# Crop-spraying quadcopter, 12 litres

## Who and why
Spraying contractors and farm co-operatives treat small, wet or terraced fields that a tractor would damage. They need an electric quadcopter that two people can unload, fill and fly.

## Volume and cost
- 1,000 a year.
- A mid-priced working machine: repairs matter as much as purchase price.

## Work
- Carries 12 litres (12 kg) of spray.
- Hovers fully loaded for 9 minutes on one charge, drawing about 4 kW.
- Full thrust at least 1.6 times the loaded weight, for gusts.
- Sprays at least 2 litres a minute at 3 bar, over a swath of at least 3.5 m.
- Flies planned lines, follows the ground, and sends the pilot a picture.

## Size and mass
- At most 21 kg with battery, without spray.
- Ready to fly: within 2.1 m square and 750 mm high.
- Packs down by hand, without tools, to 1.1 m square for a pickup bed, not counting propeller blades.

## Handling
- Battery changed without tools.
- Filling opening at least 75 mm clear; level visible from outside; drains without tools.
- Lands fully loaded on farm tracks, sometimes hard.

## Must fit
- Customers' chargers for 44.4 V lithium packs.
- Standard bayonet flat-fan tips, size 015.

## Environment
- Pesticide mist, dust, sun and daily rinsing, 0 to 40 °C.

## Maker
An agricultural-machine firm with an assembly hall, machine shop, press brake, welding and paint line. Regular suppliers cover plastics, castings, forgings, rubber, composites, springs, cutting, electronics and surface treatment.

**Design reasoning**

## What 12 litres asks of the rotors

My mass budget without spray is 16.4 kg, but the assemblies add up to more: frame 3.1, canopy and electronics 1.5, tank and pumps 2.2, battery and tray 5.2, and four arms with rotors 7.3, so 19.3 kg before cables and hoses. I size on the 21 kg that the brief allows, which is 33 kg with spray.

- Loaded hover: 33 kg × 9.81 / 4 = 80.9 N per rotor.
- Full thrust for the structure: 145 N per rotor.
- Bending at the fold, 385 mm from the rotor: 145 × 0.385 = 56 N·m.
- Moment that each arm passes to the frame, taken midway between its clamps: 145 × 0.6175 = 90 N·m.

## Choices that set the layout

| Question | Chosen | Alternative | Why it loses |
|---|---|---|---|
| Propeller | 762 mm (30 inch) | 26 inch | Power rises about as 30/26, to 5.1 kW; hover falls to 8.0 minutes |
| Tank and battery | Stacked on the centre line | Battery behind tank, centres 300 mm apart | Balanced empty, the spray acts 200 mm off centre: 24 N·m, or 11 N more on each front rotor, which lifts hover torque past the motor's rating |
| Nozzles | One under each motor | Separate boom | It needs its own brackets and folds; the arms already reach out and carry hoses |
| Arm joint | Knuckle inside a screwed sleeve | Hinge pin and side latch | On a 24 mm pin, 0.1 mm of play becomes 1.6 mm at the motor |

From the floor up come the skids, the tank's main body from 140 to 300 mm, the battery on its tray at 312 mm, the frame with the arm axis at 450 mm, and the canopy to 651 mm. Motors stand 760 mm from the centre, which leaves 313 mm between neighbouring propeller circles.

## Power for nine minutes

Twelve cells of 18 Ah give 44.4 × 18 = 799 Wh. Using 85% of that, 679 Wh, at an estimated 4.44 kW gives 9.2 minutes at 33 kg. Cells of 16 Ah would be 0.5 kg lighter, but even at the 4.34 kW that this leaves, their 604 Wh give only 8.3 minutes.

Each propeller is driven directly by an outrunner of 100 rpm/V. Hover takes an estimated 2.9 N·m at 2,950 rpm, against 3 N·m rated. The controller's 54 A limit gives 54 × 0.095 = 5.1 N·m. The propeller wants an estimated 5.3 N·m for 145 N, so usable thrust is nearer 140 N.

With only the pack's 150 A fuse, a short in one motor circuit could burn its wires first. Each circuit therefore has its own 80 A time-lag fuse on the power board; the controller's 54 A limit stays well below it, so it blows only on a short.

Nobody can pull the battery plug in the air, and disarming relies on the flight controller. The radio link therefore has a stop line of its own. It works a gate that sits in the flight controller's case but apart from its processor, and that cuts the signals to all four speed controllers. Only a stop command trips it, not a lost link.

Two 6001 bearings, 23.5 mm between centres, carry the shaft. The upper one is bonded against a lip; the lower one floats on a wave spring. The magnet ring drives the bell by two dogs, so its bond isn't the only path for torque.

The blades fold on bronze eyes. An estimated 2.2 kN pulls on each at full speed, so the pivot screw is held on both sides, by the hub below and a plate above.

## Arms that fold and stay stiff

The arms are 40 × 37 mm carbon tube. At the outer clamp's face the moment is 145 × 0.576 = 84 N·m; over 1,683 mm³ that is 50 MPa. The hose slot between the clamps takes 13 mm from the tube's underside and adds roughly a fifth. The tube's supplier must confirm its strength, and a loading test must prove the slot's rounded ends, where stress gathers.

Two clamps 75 mm apart hold each tube between plates 49 mm apart. A cross-shaped web between them turns the moment into push and pull on the plates: 90 / 0.049 = 1.8 kN.

At the fold, the sleeve bears on a cone of the inner half and screws onto the outer half's M50 × 1.5 thread, which draws the faces together. The pin is loose in the tongue and so idle in flight. Two squeezed polyurethane washers hold a folded arm where it is left. Folding through 113° brings each motor from 760 to about 450 mm from the centre.

## From tank to tip

The tank hangs by four brackets from clamps on the legs. A sump feeds two 3.5 L/min diaphragm pumps, whose flow passes a meter, climbs to the frame and runs inside the arms. Four size 015 tips pass about 2.3 L/min at 2.8 bar, so 12 litres last about 5 minutes, well inside one charge. Flanged brass inserts take the screws of the brackets, pumps, flow meter and radar, so tightening a screw can't draw its insert out of the plastic.

## Materials and processes at 1,000 a year

| Pieces | Material | Process | What it asks of the shape |
|---|---|---|---|
| Centre plates, hub plates | 7075-T6 | Laser cut | Flat profiles |
| Arm clamps, root webs | 6061-T6, 7.94 mm | Laser cut, drilled | Threads in the edges |
| Tray, brackets | 5052-H32 | Laser cut, bent | Bend radius of one thickness |
| Fold halves, sleeve, motor base, bell | 6061-T6 | Turned, milled | Round bodies, notches with cutter radii |
| Hub | 7075-T6 | Milled | Two sides |
| Motor mounts, leg sockets | A380 | Die cast, drilled | Draft, even walls |
| Canopy, pans | ASA | Injection moulded | 2.1 mm walls, R1.2 inside corners |
| Battery case | PC-ABS V0 | Injection moulded | Draft; slide for the tail openings |
| Blades, skid tees | PA6-GF30 | Injection moulded | Rims and webs, not solid roots |
| Tank | HDPE, 3 mm | Rotationally moulded | Large radii; openings cut afterwards |
| Legs, skids | 6061-T6 tube | Sawn, drilled | Straight |
| Leg and antenna clamps | 6063-T6 | Extruded, sliced | One profile each |
| Drop tubes; nozzle tubes | 6061-T6; stainless 304 | Turned; bent | Bores from one end; one bend |
| Seals, filters | Foam, EPDM | Die cut | Flat |

Carbon tubes, stators, magnets, bearings, controllers, fuses, cells, pumps, nozzle bodies, lid, sensors and connectors are bought.

## Lines through a moving joint

Hose, two power wires and a signal lead pass the fold through a lined 23 mm bore. Beyond it they lie in two loose turns, which pay out as the arm folds. Belly sockets are sealed and keyed; the flow meter's has a key of its own, because its voltage differs. The compass sits in the tail, about 270 mm from the battery leads.

## Putting it together, and taking it apart

1. Build motors, mounts and arms at the bench.
2. Fit sockets, power board, pans, webs and clamps to the lower plate.
3. Slide each arm onto its key screw, plug it in, close the top plate and tighten.
4. Add legs and tray; with the craft on its back, hang the tank, then add the skids.
5. Slide in the battery, then fit canopy and propellers.

Four screws release the canopy. The battery slides out toward the tail when its plunger is lifted. The drain cap brings the strainer out with it.

## Against the brief

The model that follows doesn't yet have the two changes I ask for below: stronger legs, and a catch on each lock sleeve. Both hold up its release, because people could be hurt. It also lacks a charging lead.

| Target | Verdict |
|---|---|
| 12 litres | Met: marked at 12 litres, with room above |
| 9 minutes, about 4 kW | To be tested: 679 Wh / 4.44 kW gives 9.2 minutes at 33 kg by estimate, but that draw is 11% above 4 kW, and the buyer has yet to say whether it will do; see mass below |
| Thrust 1.6 times weight | To be tested: 4 × 140 / 324 = 1.73 by estimate, at 33 kg; also with a low battery, whose voltage limits rotor speed |
| 21 kg | To be weighed: 19.3 kg leaves 1.7 kg for cables, hoses and the changes to legs and sleeves; at 21 kg, two people lift 10.5 kg each |
| 2.1 m square, 750 mm high | Met: 1.84 m and 651 mm |
| Packs to 1.1 m by hand | Met: about 0.98 m without blades, which stand out beyond it |
| 2 L/min at 3 bar | To be tested: the tips are rated for 2.3 L/min at 2.8 bar, but the pumps must hold 3 bar there, past hoses and check valves |
| Swath 3.5 m | To be tested; I expect 4 to 6 m |
| Lines, ground, picture | Fitted: dual-antenna receiver, radar, camera; accuracy to be tested |
| Battery without tools | Met: plug and plunger are pulled by hand |
| Filling, level, draining | Met: 85 mm clear, marks at 4, 8 and 12 litres, hand-turned cap |
| Hard loaded landing | Missed in the worst case, see below |
| 44.4 V chargers; bayonet 015 tips | Tips met by bayonet caps. Chargers open: twelve cells in series suit their voltage, but the lead that fits the pack's keyed socket isn't in the model yet, and they must be tried without a balance plug, as the pack balances itself |
| Mist, dust, sun, rinsing, 0 to 40 °C | To be tested |
| Mid-priced | Not costed; needs suppliers' prices before release |
| Repairs | Legs and blades unscrew, but each tube is glued to its fold half; repair times and spares' prices are still to be worked out |

The weak spots, none of which I accept yet:

- **Legs.** They have no cross brace. Standing loaded puts up to 44 MPa into each, counting no help from the tank between them (80.9 N × 128 mm / 233 mm³). A drop onto one skid doubles that, and three to four times the weight can then bend the leg. The legs need a stronger tube, sized by loaded drop tests onto one skid, which the sockets and the lower plate must survive too; it will add mass.
- **Mass.** The sum is 2.9 kg over my budget, and hover time pays for it: at 33 kg the estimate is only 0.2 minutes above the brief. A hover at that mass must still prove the time and the motors' heat, as torque reaches 2.9 of the rated 3 N·m.
- **Lock sleeves.** They are only hand tight, so the sleeve and its thread carry the bending. A dragging O-ring is meant to keep them from shaking loose, which a vibration test must show. It can't save a sleeve left half screwed, so each needs a hand-released catch that locks only when the sleeve is home, and shows red until it does. Its form has still to be worked out: it must hold the sleeve at whatever angle the thread tightens, and a sleeve that is run back stops only 1 mm short of the antenna's clamp.
- **Motor mounts.** They drain but aren't watertight, so their controllers are potted. Rinsing tests must cover the leads and joints inside as well.
- **Stopping.** The radio stop takes away the speed controllers' signals, not their power. Only pulling the battery plug does that. A controller that fails with its motor running may therefore not obey. Before release, a fault analysis must settle whether the stop has to cut power too, by a switch in each motor circuit.

design.py (build123d, millimetres) builds the pieces and their assembly, and ends with product, the parts list, where each made piece names the folder of its shop programs. Its other words: bodies: what moves as one, the first standing still; joins: how the copies of a body hold; joints: a tree, each at 0 in the pose drawn; stops: copies that meet at the end of a range; cables: drawn only; order: each copy with the way it comes from, and how far; show: about six seconds of the product at work; carries: the load of its use; yearly: how many are made in a year; spec: the ratings, loads, sizes and flows of such a product; drives: what moves each axis; tools: tool points with their payload; balances: it walks, flies, swims or balances. Part 1 of 4:

FILE: design.py
"""Crop-spraying quadcopter, 12 litres. X points to the nose, Y to port, Z up from the floor."""

import math
from functools import cache
from itertools import combinations

from build123d import *


# ---- Layout
ROTOR_R = 760
ARM_Z = 450
ARM_ANGLES = (-45, 45, 135, 225)  # front right, front left, rear left, rear right
ROTOR_ANGLES = (-50, -75, 50, 10)  # where each propeller points
TURNS = (1, -1, 1, -1)  # 1: anticlockwise from above
ANTENNA_ARMS = (0, 2)
SIDES = (1, -1)
CORNERS = ((1, -1), (1, 1), (-1, 1), (-1, -1))  # in the order of the arms

# ---- Threads: pitch and clearance hole; button heads (diameter, height); lock nuts (flats, hexagon, height)
PITCH = {3: 0.5, 4: 0.7, 5: 0.8, 6: 1.0}
SUNK_HEAD = (6.72, 1.86)  # ISO 10642 M3
CLEAR = {3: 3.4, 4: 4.5, 5: 5.5}
BUTTON = {3: (5.7, 1.65), 4: (7.6, 2.2), 5: (9.5, 2.75)}
FLANGED = (9.4, 0.8)  # flange of an ISO 7380-2 M4 head: diameter, thickness
LOCK_NUT = {3: (5.5, 2.4, 4), 4: (7, 3.2, 5)}
INSERT_D, INSERT_L, POCKET_L = 5, 8, 9  # M4 heat-set brass insert and its pocket in the tank
INSERT_FLANGE_D, INSERT_FLANGE_T = 8, 1  # flush with the wall and wider than the hole of what it carries, so that its screw can't draw it out

# ---- Centre frame: two plates with the arm clamps between them
PLATE_T, PLATE_GAP = 1.9, 49
DECK_Z = ARM_Z - PLATE_GAP / 2
BELLY_Z = DECK_Z - PLATE_T
TOP_Z = DECK_Z + PLATE_GAP
LOWER_PLATE = [(178, 116), (132, 164.5), (42, 164.5), (18, 173)]  # follows the skirt of the canopy
TOP_PLATE = [(122, 72), (154, 110), (110, 154), (72, 122)]
PLATE_CORNER, TOP_OPENING = 8, 176
EDGE_BREAK = 0.3  # on the cut edges of the lower plate and the battery tray, which hands meet
CLAMP_RS, CLAMP_W, CLAMP_T, CLAMP_BOLT_Y, CLAMP_SLIT, CLAMP_PLAY = (105, 180), 58, 7.94, 24.5, 4, 0.1
WEB_SCREW_X, WEB_PAD, WEB_STRUT = 28, (10, 12), 7  # a cross between each pair of clamps turns the arm's moment into push and pull on the plates
SPACER_D, SPACER_R, SPACER_TAP = 6.35, 112, 8
BLOCK_X, BLOCK_W, BLOCK_Y, BLOCK_SCREW_YS = 95, 9.525, 139, (144, 153)
GROMMET_HOLE, GROMMET_D, GROMMET_LIP = 12, 16, 1.5
HOSE_R, HOSE_D = 150, 6
LEAD_D, LEAD_SPOTS = 7, [(-40, -114), (-22, -114)]  # beside the battery, so that the pulled plug hangs clear of its way out
PORT_SPOTS = [(-30, 140), (-30, -140), (30, 140), (-8, -140), (14, -140)]  # sealed sockets: two pumps, flow meter, radar, battery data
PORT_D, PORT_OUT, PORT_IN, PORT_PLUG_L = 8, 8, 8, 22
METER_PORT = PORT_SPOTS[2]  # five pins and a key of its own, so that no other plug fits it and its plug fits no other socket
PORT_KEY, METER_KEY = [(0, 2.2)], [(0, 2.5), (120, 2.5)]  # each key as flats: angle, distance from the axis

# ---- Arms: roll-wrapped carbon tube 40 x 37
TUBE_D, TUBE_BORE = 40, 37
STUB_FROM, TUBE_TO = 95, ROTOR_R - 50
HOSE_SLOT, SLOT_TRIM, HOSE_IN_R, HOSE_OUT_R = (37, 13), 1.5, 158, 632
PEG_X, PEG_D = -74, 5  # keeps the motor mount from twisting
KEY_HOLE, TUBE_PIN, TUBE_PIN_AT, TUBE_CHAMFER = 4.1, (4, 4), 38, 0.7  # screws in the inner clamp and pins in the fold's sockets set the motor upright
# Where each line lies in the arm (y, z, diameter): the thickest lies farthest from the fold's pin, and each bends at four diameters or more
ARM_LINES = {"hose": (-6.8, 0, HOSE_D), "plus": (-1.5, 6.5, 4.4), "minus": (-1.5, -6.5, 4.4), "signal": (3, 0, 3)}
BUNG_R, BUNG_D, BUNG_T = 196, 39, 10  # keeps what gets into an arm out of the electronics bay

# ---- Fold joint: a knuckle inside a lock sleeve, which pulls the two faces together like a union nut
FOLD_R, FOLD_RANGE, HALF_L = 375, 113, 48
NOSE_D, NOSE_L, NOSE_FLOOR, NOSE_BORE, SOCKET_D, SOCKET_BORE = 48, 14, 12, 23, 44, 40.2
LOCK_D, LOCK_PITCH, LOCK_END, SHOULDER_AT = 50, 1.5, 25, 20  # the shoulder is a 45 degree cone, which leads the sleeve on and centres it
LOCK_RING, LOCK_GROOVE, MOUTH_BORE = (47, 2), 3, 50.55  # O-ring that drags in the sleeve's mouth, squeezed 11%; ring, cone and anodised thread get silicone grease
PIN_D, PIN_Y, PIN_L, KNUCKLE_R, NOTCH_DEPTH, NOTCH_R = 5, 17.5, 24, 6, 9.8, 3.5
TONGUE_W, FORK_GAP, FORK_BACK, TONGUE_BACK = 10, 12.5, 11, 7
FOLD_WASHER = (11, 5.1, 1.5)  # polyurethane, one each side of the tongue, squeezed 17%: their 3 N m hold a folded arm where it is left
SLEEVE_D, SLEEVE_BACK, SLEEVE_FRONT, SLEEVE_TRAVEL = 54, 24, 30, 54  # it frees the knuckle at 45, and runs on to the antenna's clamp
FLUTES, FLUTE_D, FLUTE_DEPTH, FLUTE_L = 12, 9.525, 1, 26

# ---- Motor mount: two die-cast shells that clamp the tube and house the speed controller
MOUNT_PLAN, MOUNT_CORNER = [(65, 19), (28, 44), (-28, 44), (-56, 29)], 18
MOUNT_H, MOUNT_WALL, MOUNT_DRAFT, MOUNT_EDGE = 23, 2, 3, 4
NECK_X, NECK_SLIT, NECK_WALL, LUG_XS, LUG_Y, LUG_D, LUG_H, LUG_RIB = -92, 1.6, 2.5, (-84, -65), 27, 9, 13, 5  # the neck screws get 1.8 N m
POST_X, MOUNT_HOLE, PHASE_Y, PHASE_SLOT, SEAL_W, SEAL_T = 54, 22, 34.5, (16, 6), 4, 2
POST_SPACER_D = 8  # between the posts: it takes their bolt, and sets the seal's squeeze to 20%
DROP_SOCKET_D, DROP_SOCKET_H, DROP_SOCKET_BORE, DROP_SCREW_AT, FIN_R, FINS = 25, 18, 19.2, 9, 21, 6
ESC, ESC_EAR_X, ESC_BOSS_H = (72, 36, 18), 41, 7

# ---- Motor: 81 x 20 outrunner, 36 slots, 40 poles, 100 rpm/V; z from the mount's top
MOTOR_D, MOTOR_PCD = 90, 46
BEARING_BORE, BEARING_D, BEARING_W, BEARING_ZS = 12, 28, 8, (0.5, 24)  # 6001-2RS
BEARING_SEAT, PRELOAD_SPRING, PRELOAD_FREE = BEARING_D + 0.02, (27.5, 22, 1), 2.5  # H7: the upper bearing is bonded against the lip, the lower one floats on a wave spring
BASE_D, BASE_T, BASE_H, STATOR_BORE = 56, 6, 34, 34
STATOR_SEAT = STATOR_BORE - 0.04  # bonded and keyed: a press fit would pinch the upper bearing
KEY_D, KEY_L, KEYWAY_D, KEY_R, KEY_ANGLE = 3, 8, 3.175, 17.3, 15
STATOR_D, STATOR_Z, STATOR_H, SLOTS, POLES, AIR_GAP = 81, 13, 20, 36, 40, 0.5
RING_Z, RING_TOP, RING_BORE, DOG_W, DOG_H = 4, 39, 87, 5.556, 1.5  # two dogs on the magnet ring drive the bell
BELL_TOP, SEAT_D, SEAT_Z, BELL_WINDOWS, BELL_WINDOW_R, BELL_WINDOW_D = 44, 44, 48, 8, 32, 16
SHAFT_HEAD, SHAFT_HOLLOW, SHAFT_END, SHIM_T, CLIP_D, CLIP_T = (16, 3), (7, 48), -4.5, 0.5, 9, 1.1  # groove for DIN 6799-9

# ---- Propeller: 30 x 11 inch, folding
PROP_D, PROP_PITCH, PIVOT_R, BLADE_RANGE = 762, 279, 31, 93
CAMBER, CAMBER_AT = 0.05, 0.4  # shares of the chord
HUB_PLAN, HUB_BLOCK, HUB_T, HUB_SCREW, HUB_PLATE_T = [(44, 11), (16, 19)], (28, 36), 7, (8.5, 13), 2.28
ROOT_R, ROOT_T, ROOT_FLAT, ROOT_REACH, ROOT_WEB, ROOT_RIM = 16, 8, 22, 38, 4, 3.5
BUSH_D, EYE_D, WASHER_D, WASHER_T = 8, 11, 24, 1  # the blade swings on a bronze eye that is moulded into its root
SPRING_D, SPRING_FREE, SPRING_H = 18, 2.2, 1  # a wave spring, free and fitted; it lies under the blade, so that thrust bears on the solid side
BLADE_Z, HUB_GAP = SPRING_H + WASHER_T + ROOT_T / 2, SPRING_H + ROOT_T + 2 * WASHER_T
# Blade stations: distance from the pivot, leading edge, chord, thickness, share of the pitch angle and of the camber
BLADE = [(8, 10, 21, 1.6, 0), (31, 18, 39, 4.3, 0.06), (54, 22, 55, 4.3, 0.45), (77, 24, 65, 4.2, 0.85), (100, 24, 69, 4.1, 1), (123, 24, 68, 3.9, 1), (146, 23, 65, 3.7, 1), (169, 22, 62, 3.5, 1),
         (192, 21, 58, 3.3, 1), (215, 20, 54, 3.1, 1), (238, 19, 50, 2.9, 1), (261, 17, 46, 2.7, 1), (284, 15, 41, 2.5, 1), (307, 13, 36, 2.2, 1), (329, 9, 29, 2, 1),
         (PROP_D / 2 - PIVOT_R, 3, 18, 1.7, 1)]
TRAILING_EDGE, GATE_FLAT = 0.9, 0.4  # the flat at the root takes the gate

# ---- Drop tubes and nozzles
DROP_D, DROP_BORE, DROP_L = 19.05, 12, 167  # the nearest stock bar to 20
INLET_DROP, INLET_FLAT, INLET_FLAT_L, STEM_THREAD = 32, 7.7, 14.287, 7
NOZZLE_TUBE_D, NOZZLE_TUBE_WALL, NOZZLE_TUBE_IN, NOZZLE_LEGS, NOZZLE_BEND_R, NOZZLE_LEAN = 12.7, 1.2, 20, (32, 26), 40, 18
NOZZLE_SOCKET, NOZZLE_L, STEM_L, UNION_L = 12, 24, 46, 44
NOZZLE_SEAT, NOZZLE_FLAT, NOZZLE_FLAT_L, NOZZLE_FLAT_ANGLE, AIM_SCREW_AT = 12.8, 5.95, 6, 135, 6  # the nozzle tube stops on a shoulder, and a set screw on one of its flats aims it
NOZZLE_FLAT_Z = AIM_SCREW_AT - NOZZLE_TUBE_IN  # above the flats the tube is round, and its bond keeps the liquid from the screw

# ---- Antennas
ANTENNA_R, ANTENNA_D, ANTENNA_H, ANTENNA_SEAT, ANTENNA_CLAMP_L, ANTENNA_PINCH, ANTENNA_EAR = 280, 38, 58, 28, 32, 28, 33

# ---- Landing gear
LEG_D, LEG_WALL = 17.462, 1.2  # the nearest stock tube to 18
FOOT_D, FOOT_BORE, FOOT_L, SKID_L = 28, 16, 110, 510
LEG_TOP, LEG_FOOT = Vector(74, 126, BELLY_Z), Vector(123, 258, FOOT_D / 2)
LEG_RUN = LEG_FOOT - LEG_TOP
LEG_LEAN = LEG_RUN.get_angle(Vector(0, 0, -1))
TEE_ANGLE = LEG_RUN.get_angle(Vector(1, 0, 0))
LEG_FROM, LEG_SHORT, LEG_BOLT_AT, LEG_SEAT = 5.5, 9.9, 26, 17.6
LEG_L = LEG_RUN.length - LEG_FROM - LEG_SHORT
LEG_FLANGE_D, LEG_FLANGE_T, LEG_SLEEVE_D, LEG_SLEEVE_L, LEG_SCREWS = 48, 6, 24, 40, [(-17, 0), (-2, 17.5), (-2, -17.5)]
TEE_WALL, TEE_L, TEE_H, TEE_SLIT, TEE_EAR, TEE_EAR_T, TEE_BOSS_H = 3, 40, 44, 0.6, (34, 15.5), 4.5, 12.5
RING_D, RING_L, EAR_L, EAR_W, EAR_SLIT, EAR_X, EAR_ZS = 22.5, 24, 26, 12, 1.5, 20.5, (6, -6)  # two screws, so that the bracket can't turn
RING_BORE_D, RING_PAD, RING_BOSS = 17.55, 9, 14.5  # the pinch bolt passes through the leg, on its neutral axis, and so sets the clamp's height and turn
BRACKET_T, BRACKET_H, BRACKET_W, BRACKET_X, BRACKET_HOLE = 2.28, 17.5, 21, (-2, 26), (18, 14)
BRACKET_FOOT = [(-2, 10), (-11, -12), (3, -12), (26, 3)]
CLIP_ZS, CLIP_EYE, CLIP_MOUTH, CLIP_EYE_X, CLIP_W = (330, 200), 7, 3.5, 19, 6  # hose and leads snap into the open eyes of clips on the legs

# ---- Tank: rotationally moulded. Each table lists the centres of a body's corner radii
TANK_WALL, TANK_R, NICHE_R = 3, 10, 6
TANK_FLOOR, TANK_WAIST, TANK_TOP, LEDGE_Z = 140, 268, 300, 252
TANK = [(TANK_FLOOR + TANK_R, 142, 78, 110, 104), (172, 168, 96, 122, 133), (TANK_WAIST, 177, 108, 128, 148), (TANK_TOP - TANK_R, 170, 84, 136, 100)]  # z, then two corners in plan
NICHE = [(78, 128, LEDGE_Z - NICHE_R), (116, 128, LEDGE_Z - NICHE_R), (72, 200, LEDGE_Z - NICHE_R), (130, 200, LEDGE_Z - NICHE_R),
         (42, 121, 120), (124, 121, 120), (36, 200, 120), (138, 200, 120)]
CHEEK = [(24, -112, 186), (46, -153, TANK_WAIST), (46, -112, TANK_WAIST), (41, -147, 300), (41, -129, 300)]
FILL_Y, FILL_Z, FILL_TILT, FILL_D, FILL_SEAT = 246, 332, 10, 90, 54
SPOUT = [(40, 110, 215), (40, 235, 246), (58, 100, TANK_WAIST), (58, 272, TANK_WAIST), (26, 306, TANK_WAIST), (50, 100, 278)]
SUMP_D, SUMP_END_D, SUMP_H, OUTLET_D = 84, 50, 22, 25
DRAIN_THREAD, DRAIN_PITCH, DRAIN_ZS = 34, 2, (-21, -31)  # the cap under the sump drains the tank and carries the strainer
LEVEL_MARKS, MARK_SIZE = [(192, 24), (235, 24), (269, 60)], (2, 0.4)  # height and length at 4, 8 and 12 litres, the most that it may carry; width and depth
LID_D, LID_THREAD, LID_PITCH, LID_LIFT = 124, 104, 4, 12
PUMP_Y, PUMP_DROP, PUMP_FEET = 76, 33, [(x, y) for x in (-34, -70) for y in (23, -23)]
METER_X, RADAR_X, UNIT_EAR = 92, -104, 39
UNIT_FOOT_T, UNIT_HOLE = 2.3, 6  # wide holes in units and brackets, under flanged screws, take up the 1.5 by which the spacing of the tank's inserts strays

# ---- Battery: 12 pouch cells of 18 Ah in an orange case that slides in from the tail
TRAY_Z, TRAY_T, TRAY_W, TRAY_STOP = 312, 1.52, 228, 14
RAMP_X, RAMP_L, RAMP_W, RAMP_ANGLE = -138, 15, 30, 25  # two tongues slope down to meet the pack and lift its latch pin
BATTERY, CASE_WALL, CASE_DRAFT, CASE_CORNER, CASE_FLOOR, CASE_FLANGE = (224, 186, 92), 2, 1.5, 10, 3, 6
CASE_SCREW_XS, CASE_SCREW_Y, CASE_SCREW_L, WELL_R, WELL_Z, CASE_INSERT = (-88, 0, 88), 88.5, 8, 4.5, 12, (4, 6)  # screws from below, into brass inserts
CASE_EAR_X, CASE_EAR_Y, CASE_EAR_W, CASE_LUG_W = 116.5, 48, 9, 11  # two more at each end, outside the gasket, hold the floor up to the rim
CASE_FILLET = CASE_WALL / 2  # where the screw columns meet wall and roof, and round each well's floor
CASE_GAP, CASE_LIP, GASKET_T, GASKET_OUT, CASE_PAD_D = 1, (1.6, 3), 1.5, 1.2, 6  # the cover stops on a pad at each screw, with its gasket squeezed by a third
RAIL_L, RAIL_Y, RAIL_W, RAIL_T, RAIL_PLAY, RAIL_SCREW = 200, 95, 17.5, 2.5, 0.5, (60, 107.5)
RAIL_DRAFT = math.tan(math.radians(4))
RAIL_FLARE, RAIL_FLARE_L = 4, 20  # each mouth opens upward and outward
LATCH_X, LATCH_Y, LATCH_R, LATCH_BOSS, LATCH_THREAD, LATCH_PIN, LATCH_STROKE = -127, 62, 13, (16, 10), (10, 1), 5, 6  # a sprung plunger on the pack drops into the tray
HANDLE_SPAN, HANDLE_D, HANDLE_H, HANDLE_Z = 96, 8, 36, 69
BREATHER, BREATHER_D = (-44, 82), 4
CELL, CELLS, CELL_GAP, CELL_PAD_T, CELL_PAD_FITTED = (190, 74, 11.8), 6, 4, 10, 8  # soft foam over and under the whole cells gives them 10 mm to swell
BUFFER, BUFFER_Z, MONITOR, MONITOR_AT = (50, 15, 20), 43, (9, 96, 30), (30, 12)  # foam blocks round the cells; the protection module on their tab end
SOCKET, SOCKET_Y, SOCKET_Z, SOCKET_EAR, CONTACT_DS, CONTACT_Y = (36, 16), -52, 30, 24, (11, 9), 9  # anti-spark plug with two data pins, keyed by its unequal contacts

# ---- Canopy: the port halves of four faceted bodies
SHELL, RIM_Z, SKIRT_Y, SKIRT_LEAN = 2.1, 418, 172, 9
SHELL_R, CREASE_ANGLE = 1.2, 40  # the radius in the corners of canopy and pans, and in each crease that folds by more than this angle
skirt = lambda x, z: (x, SKIRT_Y - (z - RIM_Z) * math.tan(math.radians(SKIRT_LEAN)), z)
SHIELD = [(-128, 114, 567), (0, 178, 447), (142, 116, 549)]
CABIN = [*SHIELD, (-106, 68, 618), (-52, 50, 651), (92, 50, 641), (186, 48, 616), (282, 50, 572), (299, 58, 515),
         (303, 63, RIM_Z), (184, 126, RIM_Z), (22, 180, RIM_Z), (-22, 180, RIM_Z), (-140, 126, RIM_Z)]
REAR_SHOULDER = [skirt(-135, RIM_Z), skirt(-133, 494), skirt(-40, RIM_Z), (-187, 118, RIM_Z), (-178, 113, 494), (-124, 104, 566)]
FRONT_SHOULDER = [skirt(136, RIM_Z), skirt(134, 488), skirt(40, RIM_Z), (187, 118, RIM_Z), (181, 112, 488), (136, 106, 548)]
TAIL_TIP, TAIL_ROOT = (-362, 27, 603), (-170, 112, 560)
deck = lambda x, y: (x, y, TAIL_TIP[2] + (x - TAIL_TIP[0]) * (TAIL_ROOT[2] - TAIL_TIP[2]) / (TAIL_ROOT[0] - TAIL_TIP[0]))
TAIL = [TAIL_TIP, TAIL_ROOT, deck(-100, 112), (-368, 33, RIM_Z), (-172, 119, RIM_Z), (-90, 119, RIM_Z)]
RIM = [(-372, 600), (-358, 592), (-352, 560), (-137, RIM_Z), (140, RIM_Z), (310, 517)]  # the lower edge, seen from the side
WINDOW = [(-282, 24, 598), (-98, 54, 621), (-312, 38, 586), (-166, 106, 553), (-96, 104, 540)]
WINDOW_LIP, WINDOW_LIP_LEAN = (-104.5, 0, 620), 15  # its front edge ends in a land, not a feather
DECK_OPENING = [(-280, 26), (-172, 80), (-150, 80)]
ARM_NOTCH = 48
V_VENT, TAIL_VENT, VENT_W, FILTER_T, FILTER_LAP = [(-64, 525), (0, 484), (89, 527)], [(-338, 576), (-258, 537)], 7, 3, 5
# Belly pans: length, rise in degrees, half widths at foot, shoulder and tip. Their rims nest inside the canopy's
PAN_X, PAN_FOOT, PAN_BACK_W, PAN_SHOULDER_X, PAN_LIP, PAN_SCREW_X, PAN_SCREW_YS = 176, 30, 96, 4, 6, 162, (-60, 0, 60)
TAIL_PAN, NOSE_PAN = (240, 42.5, 109, 115, 25), (144, 36, 111, 121, 54)
LAMP_AT, LAMP_D, LAMP_BOARD, LAMP_POST, LAMP_POST_H = 112, 24, (34, 56, 1.6), 21, 9
CAMERA_AT, CAMERA_D, CAMERA_OUT, CAMERA_DOWN = 105, 24, 7, 15  # its lens looks 15 degrees under the horizon
COMPASS_AT, COMPASS = 175, (24, 28, 10)  # in the tail, 270 mm from the battery leads
# The bay is sealed all round against the canopy: edge trim on the pans, a strip under each side of the plate, a collar on each arm
TRIM_IN, TRIM_OUT, TRIM_ZS, TRIM_SQUEEZE = 5, 8, (-3, 2), 1.2
SKIRT_SEAL, SKIRT_SEAL_T = [(134, 157.5), (134, 170.2), (46, 170.2), (21, 178.5), (-20, 178.5), (-40, 169.3), (-134, 170.2), (-134, 157.5)], 4
ARM_SEAL, ARM_SEAL_T, ARM_SEAL_R, ARM_SEAL_LEAN = [(26.5, -26.5), (21, 33), (-31, 33), (-35, -8), (-48, -26.5)], 12, 211, 7.5
COAX_NOTCH = (3, 24.5)  # over the arm; the sealant that bonds the collar closes it

# ---- Electronics
BOARD_PLAN, BOARD_T, BOARD_LIFT = [(70, 42), (42, 70)], 2, 6
BOARD_HOLES = [(63, 0), (0, 63), (-63, 0), (0, -63)]
XT60, XT60_R, XT60_PINS, PIN_HOLE, BOARD_LEADS = (16, 8.2, 8), 68, 7.2, 4.5, [(-50, 10), (-50, -10)]  # body and pin pitch of an XT60 socket
LEAD_HOLE, LEAD_PAD = 5.5, 15  # the battery leads' pads, sized for the peak current
MOTOR_FUSE, MOTOR_FUSE_R = (8, 12, 4), 54  # one for each motor circuit, beside its socket
PUMP_FEED, CONTROL_FEED, LAMP_LEAD_X = (22, 52), (45, 0), -10
CONTROLLER, MODULE, MODULE_R, PAD_T, WHIP_L = (64, 44, 16), (48, 34, 16), 146, 3, 70


# ======== Helpers
def polar(r, angle):
    return r * math.cos(math.radians(angle)), r * math.sin(math.radians(angle))


def both_sides(points):
    """A closed outline from its +Y half."""
    return [(x, -y) for x, y in reversed(points)] + list(points)


def all_quarters(points):
    """A closed outline from its first quarter."""
    half = list(points) + [(-x, y) for x, y in reversed(points)]
    return half + [(-x, -y) for x, y in half]


def outline(points, radius=0, plane=Plane.XY):
    """A polygon that faces along its plane's normal, with rounded corners."""
    area = sum(a[0] * b[1] - a[1] * b[0] for a, b in zip(points, [*points[1:], points[0]]))
    with BuildSketch(plane) as sketch:
        Polygon(*(points if area > 0 else points[::-1]), align=None)
        if radius:
            fillet(sketch.vertices(), radius)
    return sketch.sketch


def section(points):
    """Half the section (radius, z) of a round piece."""
    return outline(points, plane=Plane.XZ)


def band(points, width, plane=Plane.XY):
    """A round-ended strip along a line of points."""
    with BuildSketch(plane) as sketch:
        for a, b in zip(points, points[1:]):
            run = Vector(b) - Vector(a)
            with Locations((Vector(a) + Vector(b)) / 2):
                SlotCenterToCenter(run.length, width, rotation=math.degrees(math.atan2(run.Y, run.X)))
    return sketch.sketch


def rod(start, way, d, length, end_d=None):
    """A cylinder or cone from a point along a direction."""
    plane = Plane(start, z_dir=way)
    return Solid.make_cone(d / 2, end_d / 2, length, plane) if end_d is not None else Solid.make_cylinder(d / 2, length, plane)


def hole(at, along, d, depth):
    return {"at": tuple(at), "along": tuple(along), "d": d, "depth": depth}


def tapped(at, along, size, depth, through=False):
    """A tapped hole; a blind one is drilled three pitches deeper than its thread."""
    pitch = PITCH[size]
    return hole(at, along, round(size - pitch, 1), depth + 3 * pitch + (size if through else size / 3)) | {"tap": size, "tap_depth": depth + 2 * pitch * through}


def reamed(at, along, d, depth):
    return hole(at, along, round(d - 0.2, 1), depth + 2) | {"ream": d}


def drill(holes):
    """Cuts holes into the part being built: the depth is that of the drill's point, and threads stand at their major diameter."""
    for h in holes:
        d, point = h.get("ream", h["d"]), 0.3 * h["d"]
        steps = [(h["tap"] / 2, 0), (h["tap"] / 2, h["tap_depth"]), (d / 2, h["tap_depth"])] if "tap" in h else [(d / 2, 0)]
        plane = Plane(h["at"], z_dir=h["along"])
        profile = section([(0, -1), (steps[0][0], -1), *steps[1:], (d / 2, h["depth"] - point), (0, h["depth"])])
        add(plane * Solid.revolve(profile.face(), 360, Axis.Z), mode=Mode.SUBTRACT)


def facets(corners):
    """The planes (outward normal, distance) of the convex body through the corners."""
    planes = {}
    for a, b, c in combinations(corners, 3):
        normal = (Vector(b) - Vector(a)).cross(Vector(c) - Vector(a))
        if normal.length > 1:
            x, y, z = normal.normalized()
            heights = [x * (p[0] - a[0]) + y * (p[1] - a[1]) + z * (p[2] - a[2]) for p in corners]
            for sign in SIDES:
                if max(sign * h for h in heights) < 1e-6:
                    outward = Vector(x, y, z) * sign
                    planes[tuple(round(v, 5) + 0 for v in outward)] = (outward, outward.dot(Vector(a)))
    return list(planes.values())


def faceted(corners, wall=0, open_to=None):
    """The convex body through the corners; with a wall, the room inside it, which is open toward one side."""
    solid = Solid.make_box(1000, 1000, 1000, Plane((-500, -500, -200)))
    for normal, distance in facets(corners):
        inset = -wall if open_to and normal.dot(Vector(open_to)) > 0.97 else wall
        solid = solid.split(Plane(normal * (distance - inset), z_dir=normal), Keep.BOTTOM)
    return solid


def mirrored(corners):
    return [(x, side * y, z) for x, y, z in corners for side in SIDES]


def cushioned(corners, radius):
    """The convex body round the corners, with every edge of that radius."""
    with BuildPart() as body:
        add(faceted(corners))
        offset(amount=radius, kind=Kind.ARC)
    return body.part


def shell_room(corners, open_to):
    """The room inside a faceted moulding, with its corners rounded."""
    with BuildPart() as room:
        add(faceted(corners, SHELL + SHELL_R, open_to))
        offset(amount=SHELL_R, kind=Kind.ARC)
    return room.part


def cove(crease, left, right):
    """The fillet along a straight crease between two facets with these normals; it stops one radius short of each end."""
    start, along, out = crease @ 0 + crease % 0 * SHELL_R, crease % 0, (left + right).normalized()
    centre = start + out * SHELL_R / out.dot(left)
    arc = [centre - normal * SHELL_R for normal in (left, out, right)]
    root = Wire.make_polygon([arc[2], start - out * SHELL / 4, arc[0]], close=False)
    return Solid.extrude(Face(Wire([Edge.make_three_point_arc(*arc), *root.edges()])), along * (crease.length - 2 * SHELL_R))


def seat(at, outward):
    """Where a screw's head or a nut bears."""
    return Location(Plane(at, z_dir=outward))


def spot(place, x=0, y=0, z=0):
    return tuple((place * Pos(x, y, z)).position)


def way(place, x=0, y=0, z=0):
    return tuple((place * Pos(x, y, z)).position - place.position)


UP, DOWN = (0, 0, 1), (0, 0, -1)
ON_FLOOR = (Align.CENTER, Align.CENTER, Align.MIN)
HANGING = (Align.CENTER, Align.CENTER, Align.MAX)
FLIP = Rot(180, 0, 0)

# ======== Places
ARMS = [Pos(0, 0, ARM_Z) * Rot(0, 0, angle) for angle in ARM_ANGLES]
OUTWARD, INWARD = Rot(0, 90, 0), Rot(0, -90, 0)
ROOTS = [arm * Pos(sum(CLAMP_RS) / 2, 0, 0) * Rot(0, 0, 90 - 90 * sx * sy) for arm, (sx, sy) in zip(ARMS, CORNERS)]  # Y toward the leg: the clamps' slits lie on that side, the web on the other
MOUNTS = [arm * Pos(ROTOR_R, 0, 0) for arm in ARMS]
MOTORS = [mount * Pos(0, 0, MOUNT_H) for mount in MOUNTS]
ROTORS = [motor * Rot(0, 0, angle - arm) for motor, angle, arm in zip(MOTORS, ROTOR_ANGLES, ARM_ANGLES)]
HUBS = [rotor * Pos(0, 0, SEAT_Z) for rotor in ROTORS]
PIVOTS = [hub * Rot(0, 0, turn) * Pos(PIVOT_R, 0, HUB_T) for hub in HUBS for turn in (0, 180)]
DROPS = [mount * Pos(0, 0, -MOUNT_H) for mount in MOUNTS]
INLETS = [drop * Pos(-INLET_FLAT, 0, -INLET_DROP) * INWARD for drop in DROPS]
NOZZLE_TUBES = [Pos(spot(drop, z=NOZZLE_TUBE_IN - DROP_L)) * Rot(0, 0, 90 * sy) for drop, (_, sy) in zip(DROPS, CORNERS)]
NOZZLE_END = Pos(NOZZLE_BEND_R, 0, -NOZZLE_LEGS[0]) * Rot(0, -NOZZLE_LEAN, 0) * Pos(-NOZZLE_BEND_R, 0, -NOZZLE_LEGS[1])
NOZZLES = [tube * NOZZLE_END for tube in NOZZLE_TUBES]
ANTENNAS = [ARMS[k] * Pos(ANTENNA_R, 0, 0) for k in ANTENNA_ARMS]

# A leg socket's X points the way its leg leans; a leg's Z runs down the leg
LEG_SOCKETS = [Pos(sx * LEG_TOP.X, sy * LEG_TOP.Y, BELLY_Z) * Rot(0, 0, math.degrees(math.atan2(sy * LEG_RUN.Y, sx * LEG_RUN.X))) for sx, sy in CORNERS]
DOWN_LEG = Rot(0, 180 - LEG_LEAN, 0)
LEGS = [socket * DOWN_LEG for socket in LEG_SOCKETS]
TEES = [Location(Plane((sx * LEG_FOOT.X, sy * LEG_FOOT.Y, LEG_FOOT.Z), (-sx, 0, 0), Vector(sx, 0, 0).cross(Vector(way(leg, z=1))))) for (sx, sy), leg in zip(CORNERS, LEGS)]
TEE_EARS = [spot(Rot(0, 0, TEE_ANGLE), TEE_EAR[0], side * TEE_EAR[1])[:2] for side in SIDES]
SKIDS = [TEES[k] * Pos(LEG_FOOT.X, 0, 0) * OUTWARD for k in (0, 1)]


def leg_axis(k, z):
    p = LEG_TOP + LEG_RUN * ((z - BELLY_Z) / LEG_RUN.Z)
    return Vector(CORNERS[k][0] * p.X, CORNERS[k][1] * p.Y, z)


CLIPPED = [(k, z) for z in CLIP_ZS for k in range(4) if k or z == CLIP_ZS[0]]  # the front right hose joins its leg only at the top
CLIPS = [Location(Plane(leg_axis(k, z), Vector(way(TEES[k], z=1)).cross(Vector(way(LEGS[k], z=1))), way(LEGS[k], z=1))) for k, z in CLIPPED]


def on_leg(z):
    """How far down a leg a clamp sits whose bracket reaches up to z."""
    lean = math.radians(LEG_LEAN)
    return (BELLY_Z - z + BRACKET_H - EAR_X * math.sin(lean)) / math.cos(lean)


LEG_CLAMPS = [leg * Pos(0, 0, on_leg(z)) for z in (LEDGE_Z, TRAY_Z) for leg in LEGS]
HANDS = [sx * sy for sx, sy in CORNERS] * 2
UPRIGHT = Rot(0, LEG_LEAN, 0) * FLIP
EAR_SPOTS = [spot(UPRIGHT.inverse(), z=z)[::2] for z in EAR_ZS]
BRACKETS = [clamp * Pos(EAR_X, -hand * EAR_W / 2, 0) * UPRIGHT for clamp, hand in zip(LEG_CLAMPS, HANDS)]
BRACKET_SPOTS = [spot(bracket, BRACKET_HOLE[0], hand * BRACKET_HOLE[1], BRACKET_H) for bracket, hand in zip(BRACKETS, HANDS)]

FILL = Pos(0, FILL_Y, FILL_Z) * Rot(-FILL_TILT, 0, 0)
OUTLET = Pos(0, 0, TANK_FLOOR - SUMP_H)
PUMPS = [Pos(0, side * PUMP_Y, TANK_FLOOR) for side in SIDES]
PUMP_HEADS = [pump * Pos(0, 0, -PUMP_DROP) * Rot(90 - 90 * side, 0, 0) for pump, side in zip(PUMPS, SIDES)]  # the starboard head is turned over on its screws, so that both inlets face the sump
METER, RADAR = Pos(METER_X, 0, TANK_FLOOR), Pos(RADAR_X, 0, TANK_FLOOR) * Rot(0, 0, 90)
UNIT_SPOTS = [spot(pump, x, y) for pump in PUMPS for x, y in PUMP_FEET] + [spot(unit, side * UNIT_EAR) for unit in (METER, RADAR) for side in SIDES]
INSERT_SPOTS = BRACKET_SPOTS[:4] + UNIT_SPOTS

PACK = Pos(0, 0, TRAY_Z + TRAY_T)
RIM_AT = CASE_FLOOR + CASE_GAP
TAIL_FACE = Pos(-BATTERY[0] / 2, 0, RIM_AT) * Rot(0, CASE_DRAFT, 0) * Pos(0, 0, -RIM_AT)  # on the cover's drafted wall, X into the pack
SOCKET_PLACE, HANDLE_PLACE = TAIL_FACE * Pos(0, SOCKET_Y, SOCKET_Z), TAIL_FACE * Pos(0, 0, HANDLE_Z)
PACK_PLUG, LATCH = PACK * SOCKET_PLACE, PACK * Pos(LATCH_X, LATCH_Y, 0)
CELL_Z = CASE_FLOOR + CELL_PAD_FITTED
WELL_SPOTS = [(x, side * CASE_SCREW_Y) for x in CASE_SCREW_XS for side in SIDES]
CASE_EARS = [(sx * CASE_EAR_X, sy * CASE_EAR_Y) for sx, sy in CORNERS]
CASE_SPOTS = WELL_SPOTS + CASE_EARS
BUFFERS = [Rot(0, 0, turn) * Pos(x, size / 2 - CASE_WALL, RIM_AT) * Rot(CASE_DRAFT, 0, 0) * Pos(0, -BUFFER[1] / 2, BUFFER_Z - RIM_AT + BUFFER[2] / 2)
           for turn, size, along in ((0, BATTERY[1], 44), (180, BATTERY[1], 44), (90, BATTERY[0], 50), (270, BATTERY[0], 50)) for x in (along, -along)]
RAIL_SPOTS = [(sx * RAIL_SCREW[0], sy * RAIL_SCREW[1]) for sx, sy in CORNERS]

TAIL_PLACE = Rot(0, 0, 180) * Pos(PAN_X, 0, DECK_Z) * Rot(0, -TAIL_PAN[1], 0)
NOSE_PLACE = Pos(PAN_X, 0, DECK_Z) * Rot(0, -NOSE_PAN[1], 0)
LAMP, COMPASS_PLACE, CAMERA = TAIL_PLACE * Pos(LAMP_AT, 0, SHELL), TAIL_PLACE * Pos(COMPASS_AT, 0, SHELL), NOSE_PLACE * Pos(CAMERA_AT, 0, SHELL)
ARM_SEALS = [arm * Pos(ARM_SEAL_R, 0, 0) * Rot(0, -ARM_SEAL_LEAN, 0) * Pos(-ARM_SEAL_T / 2, 0, 0) * Rot(0, 0, 90 - 90 * sx * sy) * Rot(90, 90, 0) * Pos(0, 0, -ARM_SEAL_T / 2)
             for arm, (sx, sy) in zip(ARMS, CORNERS)]
BLOCKS = [Pos(sx * BLOCK_X, 0, DECK_Z + BLOCK_W / 2) * Rot(0, 0, 90 - 90 * sy) for sx, sy in CORNERS]
BLOCK_END = skirt(0, DECK_Z + BLOCK_W / 2)[1] - SHELL / math.cos(math.radians(SKIRT_LEAN))
SKIRT_NORMAL = (0, *polar(1, SKIRT_LEAN))
CANOPY_SEATS = [block * Pos(0, BLOCK_END, 0) * seat(Vector(SKIRT_NORMAL) * SHELL, SKIRT_NORMAL) for block in BLOCKS]
BOARD = Pos(0, 0, DECK_Z + BOARD_LIFT)
ARM_SOCKETS = [BOARD * Rot(0, 0, angle) * Pos(XT60_R, 0, BOARD_T) * Rot(0, 0, 90) for angle in ARM_ANGLES]
MODULES = [ARMS[k] * Pos(MODULE_R, 0, PLATE_GAP / 2 + PLATE_T) for k in (0, 1, 3)]  # positioning, pump driver, radio

# Hole patterns of the centre plates
PINCH_SPOTS = [spot(root, r - sum(CLAMP_RS) / 2, CLAMP_BOLT_Y)[:2] for root in ROOTS for r in CLAMP_RS]
BACK_SPOTS = [spot(root, r - sum(CLAMP_RS) / 2, -CLAMP_BOLT_Y)[:2] for root in ROOTS for r in CLAMP_RS]
KEY_SPOTS = [polar(CLAMP_RS[0], angle) for angle in ARM_ANGLES]
WEB_SPOTS = [spot(root, side * WEB_SCREW_X, -CLAMP_BOLT_Y)[:2] for root in ROOTS for side in SIDES]
SPACER_SPOTS = [polar(SPACER_R, angle) for angle in range(0, 360, 90)]
LEG_SPOTS = [spot(socket, x, y)[:2] for socket in LEG_SOCKETS for x, y in LEG_SCREWS]
BLOCK_SPOTS = [(sx * BLOCK_X, sy * y) for sx, sy in CORNERS for y in BLOCK_SCREW_YS]
PAN_SPOTS = [(sx * PAN_SCREW_X, y) for sx in SIDES for y in PAN_SCREW_YS]
GROMMET_SPOTS = [polar(HOSE_R, angle) for angle in ARM_ANGLES]
ROOT_SPOTS = PINCH_SPOTS + BACK_SPOTS + KEY_SPOTS + WEB_SPOTS
LOWER_PLATE_HOLES = {CLEAR[3]: SPACER_SPOTS + BLOCK_SPOTS + PAN_SPOTS + BOARD_HOLES, CLEAR[4]: ROOT_SPOTS + LEG_SPOTS, PORT_D + 0.2: PORT_SPOTS, GROMMET_HOLE: GROMMET_SPOTS + LEAD_SPOTS}
TOP_PLATE_HOLES = {CLEAR[3]: SPACER_SPOTS, CLEAR[4]: ROOT_SPOTS, TOP_OPENING: [(0, 0)]}


# ======== Canopy and belly
CANOPY_BODIES = (CABIN, REAR_SHOULDER, FRONT_SHOULDER, TAIL)
CANOPY_HOLES = [hole(spot(place), way(place, z=-1), CLEAR[3], 2 * SHELL + 1) for place in CANOPY_SEATS]
ACROSS = Plane.XZ  # sketches of the side view


@cache
def canopy_body(wall=0):
    with BuildPart() as body:
        for corners in CANOPY_BODIES:
            add(faceted(mirrored(corners), wall, DOWN))
    return body.part


@cache
def canopy_outside():
    """The four bodies, with a fillet in the creases where they meet."""
    body = canopy_body()
    with BuildPart() as outside:
        add(body)
        for crease in new_edges(*[faceted(mirrored(corners)) for corners in CANOPY_BODIES], combined=body):
            left, right = (face.normal_at() for face in body.faces().sort_by_distance(crease @ 0.5)[:2])
            if left.get_angle(right) > CREASE_ANGLE and crease.length > 4 * SHELL_R:
                add(cove(crease, left, right))
    return outside.part


@cache
def canopy_room():
    with BuildPart() as room:
        for corners in CANOPY_BODIES:
            add(shell_room(mirrored(corners), DOWN))
    return room.part


def under_rim():
    """All that lies below the canopy's lower edge; it runs on level past nose and tail."""
    (tail, tail_z), (nose, nose_z), past = RIM[0], RIM[-1], 50
    with BuildPart() as under:
        side = [(tail - past, RIM_Z - past), (tail - past, tail_z), *RIM, (nose + past, nose_z), (nose + past, RIM_Z - past)]
        extrude(outline(side, plane=ACROSS), 2 * SKIRT_Y, both=True)
    return under.part


@cache
def canopy_moulding():
    with BuildPart() as canopy:
        add(canopy_outside())
        add(canopy_room(), mode=Mode.SUBTRACT)
        add(under_rim(), mode=Mode.SUBTRACT)
        for arm in ARMS:
            with BuildSketch(Plane(arm * Pos(CLAMP_RS[1], 0, 0) * OUTWARD)):
                Circle(ARM_NOTCH / 2)
                Polygon((0, -ARM_NOTCH / 2), (PLATE_GAP, -ARM_NOTCH / 2 - 2), (PLATE_GAP, ARM_NOTCH / 2 + 2), (0, ARM_NOTCH / 2), align=None)
            extrude(amount=PLATE_GAP, mode=Mode.SUBTRACT)
        extrude(outline(both_sides(DECK_OPENING), 8, Plane.XY.offset(TAIL_ROOT[2] - 10)), 50, mode=Mode.SUBTRACT)
        for vent in (V_VENT, TAIL_VENT):
            extrude(band(vent, VENT_W, ACROSS), 2 * SKIRT_Y, both=True, mode=Mode.SUBTRACT)
    return canopy.part


def make_canopy():
    with BuildPart() as canopy:
        add(canopy_moulding())
        drill(CANOPY_HOLES)
    return canopy.part


def window_body():
    with BuildPart() as body:
        add(faceted(mirrored(WINDOW)))
        split(bisect_by=Plane(Pos(WINDOW_LIP) * Rot(0, 90 - WINDOW_LIP_LEAN, 0)), keep=Keep.BOTTOM)
    return body.part


def make_tail_window():
    with BuildPart() as window:
        add(window_body())
        add(faceted(mirrored(WINDOW), SHELL, DOWN), mode=Mode.SUBTRACT)
        add(canopy_outside(), mode=Mode.SUBTRACT)
    return window.part


def behind(vent, corners):
    """The inside of the port facet that a vent pierces, and the vent's line on it."""
    reach = lambda plane, x, z: (plane[1] - SHELL - plane[0].X * x - plane[0].Z * z) / plane[0].Y
    normal, distance = min((p for p in facets(mirrored(corners)) if p[0].Y > 0.1), key=lambda p: reach(p, *vent[1]))
    points = [Vector(x, reach((normal, distance), x, z), z) for x, z in vent]
    plane = Plane(points[0], points[-1] - points[0], -normal)
    return plane, [tuple(plane.to_local_coords(p))[:2] for p in points]


def filter_places(vent, corners):
    """The same flat filter serves both sides, turned over."""
    plane = behind(vent, corners)[0]
    other = lambda v: Vector(v.X, -v.Y, v.Z)
    return [Location(plane), Location(Plane(other(plane.origin + plane.z_dir * FILTER_T), other(plane.x_dir), -other(plane.z_dir)))]


def make_vent_filter(vent=V_VENT, corners=CABIN):
    with BuildPart() as foam:
        extrude(band(behind(vent, corners)[1], VENT_W + 2 * FILTER_LAP), FILTER_T)
    return foam.part


def make_tail_filter():
    return make_vent_filter(TAIL_VENT, TAIL)


def pan_rim(length, rise, foot_w, shoulder_w, tip_w):
    """The port half of a pan's rim, from the end that lies on the lower plate to the tip."""
    back, high = polar(PAN_FOOT, rise)
    height = lambda x: high + (PAN_LIP - high) * (x + back) / (length + 1 + back)
    return [(x, y, height(x)) for x, y in ((-back, PAN_BACK_W), (PAN_SHOULDER_X, shoulder_w), (length + 1, tip_w))]


def pan_corners(length, rise, foot_w, shoulder_w, tip_w):
    """A shallow tray whose end wall lies flat on the lower plate."""
    return mirrored([(0, foot_w, 0), (length, tip_w - 0.5, 0), *pan_rim(length, rise, foot_w, shoulder_w, tip_w)])


def rim_plane(size):
    back, _, tip = (Vector(x, 0, z) for x, _, z in pan_rim(*size))
    return Plane(back, tip - back, (tip - back).cross(Vector(0, 1, 0)))


def pan_holes(size):
    flat = Rot(0, size[1], 0)
    return [hole(spot(flat, PAN_SCREW_X - PAN_X, y), way(flat, z=1), CLEAR[3], 2 * SHELL + 1) for y in PAN_SCREW_YS]


def pan_moulding(size):
    with BuildPart() as pan:
        add(faceted(pan_corners(*size)))
        add(shell_room(pan_corners(*size), UP), mode=Mode.SUBTRACT)
        units, d = ((LAMP_AT, COMPASS_AT), LAMP_D) if size == TAIL_PAN else ((CAMERA_AT,), CAMERA_D)
        with Locations((units[0], 0, 0)):
            Cylinder(d / 2, SHELL, align=ON_FLOOR, mode=Mode.SUBTRACT)
        with Locations(*[(at, side * LAMP_POST, SHELL) for at in units for side in SIDES]):  # posts for 2.9 tapping screws
            Cone(3.3, 3, LAMP_POST_H, align=ON_FLOOR)
            fillet(pan.edges(Select.LAST).group_by(Axis.Z)[0], SHELL_R / 2)
            Cone(1.1, 1.2, LAMP_POST_H, align=ON_FLOOR, mode=Mode.SUBTRACT)
    return pan.part


def make_tail_pan(size=TAIL_PAN):
    with BuildPart() as pan:
        add(pan_moulding(size))
        drill(pan_holes(size))
    return pan.part


def make_nose_pan():
    return make_tail_pan(NOSE_PAN)


def pan_trim(size, place):
    """Sponge edge trim on a pan's rim, as the canopy and its filters squeeze it."""
    plane = rim_plane(size)
    rim = [tuple(plane.to_local_coords(Vector(corner)))[:2] for corner in pan_rim(*size)]
    with BuildPart() as trim:
        with BuildSketch(plane.offset(TRIM_ZS[0])):
            for amount, mode in ((TRIM_OUT, Mode.ADD), (-TRIM_IN, Mode.SUBTRACT)):
                add(offset(outline(both_sides(rim[::-1])), amount, kind=Kind.INTERSECTION, mode=Mode.PRIVATE), mode=mode)
            split(bisect_by=Plane.YZ.offset(rim[1][0]))
        extrude(amount=TRIM_ZS[1] - TRIM_ZS[0])
        add(place.inverse() * canopy_body(SHELL - TRIM_SQUEEZE), mode=Mode.INTERSECT)
        add(pan_moulding(size), mode=Mode.SUBTRACT)
        add([place.inverse() * at * make_tail_filter() for at in filter_places(TAIL_VENT, TAIL)], mode=Mode.SUBTRACT)
    return trim.part


def make_skirt_seal():
    with BuildPart() as seal:
        extrude(outline(SKIRT_SEAL), SKIRT_SEAL_T)
    return seal.part


def arm_seal_blank():
    """X points toward the skirt, Y up."""
    with BuildSketch() as blank:
        add(outline(ARM_SEAL, 1))
        Circle(TUBE_D / 2 - 0.6, mode=Mode.SUBTRACT)
        add(band([(0, 0), (0, COAX_NOTCH[1])], COAX_NOTCH[0]), mode=Mode.SUBTRACT)
    return blank.sketch


def make_arm_seal():
    with BuildPart() as seal:
        extrude(arm_seal_blank(), ARM_SEAL_T)
    return seal.part


LENS = [(0, -SHELL - 1), (LAMP_D / 2 - 1.1, -SHELL - 1), (LAMP_D / 2 - 0.1, -SHELL), (LAMP_D / 2 - 0.1, 0), (LAMP_D / 2 + 2, 0), (LAMP_D / 2 + 2, 1.5), (0, 1.5)]


def make_lamp_lens():
    with BuildPart() as lens:
        revolve(section(LENS), Axis.Z)
    return lens.part


# ======== Tank
TANK_BELLY = [(*p, z) for z, *plan in TANK for p in all_quarters([tuple(plan[:2]), tuple(plan[2:])])]


def tank_body(wall=0):
    """The tank's outside, or with a wall the room inside it."""
    mouth = [spot(FILL, *polar(FILL_SEAT, angle + 22.5), -TANK_R) for angle in range(0, 360, 45)]
    with BuildPart() as body:
        add(cushioned(TANK_BELLY, TANK_R - wall))
        add([cushioned([(sx * x, sy * y, z) for x, y, z in NICHE], NICHE_R + wall) for sx, sy in CORNERS], mode=Mode.SUBTRACT)
        fillet(body.edges(Select.NEW), NICHE_R - wall)
        add(cushioned([(side * x, y, z) for x, y, z in CHEEK for side in SIDES], TANK_R - wall))
        add(cushioned([(side * x, y, z) for x, y, z in SPOUT for side in SIDES] + mouth, TANK_R - wall))
        low = TANK_FLOOR - SUMP_H + wall
        inset = wall * math.hypot(1, (SUMP_D - SUMP_END_D) / 2 / SUMP_H)
        flare = lambda z: SUMP_END_D / 2 + (SUMP_D - SUMP_END_D) / 2 * (z - TANK_FLOOR + SUMP_H) / SUMP_H - inset
        revolve(section([(0, low), (flare(low), low), (flare(TANK_FLOOR + 8), TANK_FLOOR + 8), (0, TANK_FLOOR + 8)]), Axis.Z)
        fillet([e for e in body.edges().filter_by(GeomType.CIRCLE) if abs(e.arc_center.Z - low) < 0.01], NICHE_R - wall)
        with BuildPart(mode=Mode.PRIVATE) as pocket:  # the plastic closes over each insert, a little thinner
            Cylinder(INSERT_D / 2 + wall, 2 * (POCKET_L + 0.85 * wall))
            split(bisect_by=Plane.XY.offset(-1))
            if wall:
                fillet(pocket.edges().sort_by(Axis.Z)[-1], wall)
            else:
                Cylinder(INSERT_FLANGE_D / 2, 2 * INSERT_FLANGE_T)
        with Locations(*INSERT_SPOTS):
            add(pocket.part, mode=Mode.SUBTRACT)
        if wall:
            fillet(body.edges(Select.NEW).filter_by(GeomType.CIRCLE), 1.5)
    return body.part


def tank_moulding():
    """The outside, with the level marks sunk into the nose and tail faces."""
    width, depth = MARK_SIZE
    with BuildPart() as marks:
        for z, length in LEVEL_MARKS:
            with Locations((0, 0, z)):
                Box(2 * (TANK[2][1] + 2 * TANK_R), length, width)
        add(cushioned(TANK_BELLY, TANK_R - depth), mode=Mode.SUBTRACT)
    with BuildPart() as tank:
        add(tank_body())
        add(marks.part, mode=Mode.SUBTRACT)
    return tank.part

def make_tank():
    with BuildPart() as tank:
        add(tank_moulding())
        add(tank_body(TANK_WALL), mode=Mode.SUBTRACT)
        add([rod(spot(place, z=-2 * TANK_WALL), way(place, z=1), d, 4 * TANK_WALL) for place, d in ((FILL, FILL_D), (OUTLET, OUTLET_D))], mode=Mode.SUBTRACT)
    return tank.part


def plate(plan, holes):
    with BuildPart() as sheet:
        extrude(outline(all_quarters(plan), PLATE_CORNER), PLATE_T)
        for d, spots in holes.items():
            with Locations(*spots):
                Cylinder(d / 2, PLATE_T, align=ON_FLOOR, mode=Mode.SUBTRACT)
    return sheet.part


def make_lower_plate():
    return plate(LOWER_PLATE, LOWER_PLATE_HOLES)


def make_top_plate():
    return plate(TOP_PLATE, TOP_PLATE_HOLES)


# A clamp is screwed to the lower plate before its arm goes in. The holes in its middle take the screws that key the arm
JAW, CLAMP_WALL = (PLATE_GAP - CLAMP_SLIT) / 2, (PLATE_GAP - TUBE_D) / 2
ARM_CLAMP_HOLES = [hole((CLAMP_BOLT_Y, PLATE_GAP / 2, CLAMP_T / 2), (0, -1, 0), 4.3, JAW + 2), tapped((CLAMP_BOLT_Y, -PLATE_GAP / 2, CLAMP_T / 2), (0, 1, 0), 4, JAW, through=True) | {"depth": JAW + 3.5},
                   *[tapped((-CLAMP_BOLT_Y, side * PLATE_GAP / 2, CLAMP_T / 2), (0, -side, 0), 4, 7) for side in SIDES],
                   *[tapped((0, side * PLATE_GAP / 2, CLAMP_T / 2), (0, -side, 0), 4, CLAMP_WALL, through=True) for side in SIDES]]


def arm_clamp_blank():
    with BuildSketch() as blank:
        RectangleRounded(CLAMP_W, PLATE_GAP, 2)
        Circle((TUBE_D + CLAMP_PLAY) / 2, mode=Mode.SUBTRACT)
        Rectangle(CLAMP_W, CLAMP_SLIT, align=(Align.MIN, Align.CENTER), mode=Mode.SUBTRACT)
    return blank.sketch


def make_arm_clamp():
    with BuildPart() as clamp:
        extrude(arm_clamp_blank(), CLAMP_T)
        drill(ARM_CLAMP_HOLES)
    return clamp.part


WEB_HOLES = [tapped((sx * WEB_SCREW_X, sy * PLATE_GAP / 2, CLAMP_T / 2), (0, -sy, 0), 4, 7) for sx, sy in CORNERS]


def root_web_blank():
    with BuildSketch() as blank:
        for side in SIDES:
            add(band([(end * WEB_SCREW_X, end * side * (PLATE_GAP - WEB_PAD[1]) / 2) for end in SIDES], WEB_STRUT))
        with GridLocations(2 * WEB_SCREW_X, PLATE_GAP - WEB_PAD[1], 2, 2):
            RectangleRounded(*WEB_PAD, 1)
    return blank.sketch


def make_root_web():
    with BuildPart() as web:
        extrude(root_web_blank(), CLAMP_T)
        drill(WEB_HOLES)
    return web.part


SPACER_HOLES = [tapped((0, 0, PLATE_GAP), DOWN, 3, SPACER_TAP), tapped((0, 0, 0), UP, 3, SPACER_TAP)]


def make_plate_spacer():
    with BuildPart() as spacer:
        Cylinder(SPACER_D / 2, PLATE_GAP, align=ON_FLOOR)
        chamfer(spacer.edges().filter_by(GeomType.CIRCLE), 0.3)
        drill(SPACER_HOLES)
    return spacer.part


BLOCK_HOLES = [tapped((0, y, -BLOCK_W / 2), UP, 3, BLOCK_W, through=True) for y in BLOCK_SCREW_YS] + [tapped((0, BLOCK_END, 0), -Vector(SKIRT_NORMAL), 3, 7)]


def make_canopy_block():
    with BuildPart() as block:
        with Locations((0, BLOCK_Y, 0)):
            Box(BLOCK_W, SKIRT_Y - BLOCK_Y, BLOCK_W, align=(Align.CENTER, Align.MIN, Align.CENTER))
        split(bisect_by=Plane((0, BLOCK_END, 0), z_dir=SKIRT_NORMAL), keep=Keep.BOTTOM)
        drill(BLOCK_HOLES)
    return block.part


# ======== Arms
def carbon_tube(start, end, slot_at, holes):
    """Bought cut to length, chamfered, slotted for the hose and drilled along its top in one jig; X runs along the arm."""
    with BuildPart() as tube:
        with BuildSketch(Plane.YZ.offset(start)):
            Circle(TUBE_D / 2)
            Circle(TUBE_BORE / 2, mode=Mode.SUBTRACT)
        extrude(amount=end - start)
        chamfer(tube.edges().filter_by(GeomType.CIRCLE).group_by(SortBy.RADIUS)[-1], TUBE_CHAMFER)
        with BuildSketch(), Locations((slot_at, 0)):
            SlotOverall(*HOSE_SLOT)
        extrude(amount=-TUBE_D, mode=Mode.SUBTRACT)
        add([rod((x, 0, 0), UP, d, TUBE_D) for x, d in holes], mode=Mode.SUBTRACT)
    return tube.part


def make_stub_tube():
    """The notch in its end slides onto the lower key screw, which stops and clocks it; the upper one then locks it."""
    with BuildPart() as tube:
        add(carbon_tube(STUB_FROM, FOLD_R - NOSE_FLOOR, HOSE_IN_R, [(CLAMP_RS[0], KEY_HOLE), (FOLD_R - TUBE_PIN_AT, KEY_HOLE)]))
        extrude(band([(STUB_FROM, 0), (CLAMP_RS[0], 0)], KEY_HOLE), -TUBE_D, mode=Mode.SUBTRACT)
        extrude(outline(both_sides([(STUB_FROM + 3, KEY_HOLE / 2 - 0.5), (STUB_FROM - 1, KEY_HOLE)])), -TUBE_D, mode=Mode.SUBTRACT)
    return tube.part


def make_arm_tube():
    return carbon_tube(FOLD_R + NOSE_FLOOR, TUBE_TO, HOSE_OUT_R, [(FOLD_R + TUBE_PIN_AT, KEY_HOLE), (ROTOR_R + PEG_X, PEG_D + 0.2)])


def make_arm_bung():
    with BuildPart() as bung:
        with BuildSketch(Plane.YZ):
            Circle(BUNG_D / 2)
            for y, z, d in ARM_LINES.values():
                with Locations((y, z)):
                    Circle(d / 2, mode=Mode.SUBTRACT)
        extrude(amount=BUNG_T)
    return bung.part


def make_slot_trim():
    """Rubber edging that keeps the hose off the slot's carbon edge."""
    with BuildPart() as trim:
        with BuildSketch():
            SlotOverall(*(size - 0.05 for size in HOSE_SLOT))
            SlotOverall(*(size - 2 * SLOT_TRIM for size in HOSE_SLOT), mode=Mode.SUBTRACT)
        extrude(amount=-TUBE_D)
        add(OUTWARD * ring(TUBE_D, TUBE_BORE, 2 * HOSE_SLOT[0], -HOSE_SLOT[0]), mode=Mode.INTERSECT)
    return trim.part


# Both halves of the fold joint have their end face at z = 0 and their pin along X
SOCKET_END = [(SOCKET_D / 2, 3 - HALF_L), (SOCKET_D / 2 - 0.9, -HALF_L)]
cone_z = lambda r: r - NOSE_D / 2 - SHOULDER_AT
ROOT_OUTSIDE = [(NOSE_D / 2, -SHOULDER_AT), (SOCKET_D / 2, cone_z(SOCKET_D / 2)), *SOCKET_END]
WING_OUTSIDE = [(NOSE_D / 2, -NOSE_L), (LOCK_D / 2, -NOSE_L - 1), (LOCK_D / 2, -SLEEVE_FRONT), (SOCKET_D / 2, -SLEEVE_FRONT), *SOCKET_END]
tube_pin_hole = lambda side: hole((side * SOCKET_D / 2, 0, -TUBE_PIN_AT), (-side, 0, 0), KEY_HOLE, 5)
FORK_HOLES = [reamed((PIN_L / 2, PIN_Y, 0), (-1, 0, 0), PIN_D - 0.03, PIN_L + 2), tube_pin_hole(-1)]
TONGUE_HOLES = [hole((TONGUE_W / 2, PIN_Y, 0), (-1, 0, 0), PIN_D + 0.2, TONGUE_W + 4), tube_pin_hole(1)]  # loose on the pin, so that the faces close and the pin is idle in flight
# Notches beside the knuckles: x from, x to, y of the back wall
FORK_NOTCHES = [(-FORK_GAP / 2, FORK_GAP / 2, 0), (PIN_L / 2, NOSE_D, FORK_BACK), (-NOSE_D, -PIN_L / 2, FORK_BACK)]
TONGUE_NOTCHES = [(TONGUE_W / 2, NOSE_D, TONGUE_BACK), (-NOSE_D, -TONGUE_W / 2, TONGUE_BACK)]


def fold_half(outside, notches, holes):
    socket = [(SOCKET_BORE / 2 + 0.5, -HALF_L), (SOCKET_BORE / 2, 0.5 - HALF_L), (SOCKET_BORE / 2, -NOSE_FLOOR), (NOSE_BORE / 2, -NOSE_FLOOR)]
    with BuildPart() as half:
        with BuildSketch(Plane.YZ), Locations((PIN_Y, 0)):
            Circle(KNUCKLE_R)
        extrude(amount=NOSE_D, both=True)
        Cylinder(NOSE_D / 2 - 0.02, NOSE_D, mode=Mode.INTERSECT)
        revolve(section([(NOSE_BORE / 2, 0), (NOSE_D / 2, 0), *outside, *socket]), Axis.Z)
        for x0, x1, back in notches:
            extrude(outline([(x0, back), (x1, back), (x1, NOSE_D), (x0, NOSE_D)], NOTCH_R, Plane.XY.offset(-NOTCH_DEPTH)), NOSE_D, mode=Mode.SUBTRACT)
        drill(holes)
    return half.part


def make_fold_fork():
    return fold_half(ROOT_OUTSIDE, FORK_NOTCHES, FORK_HOLES)
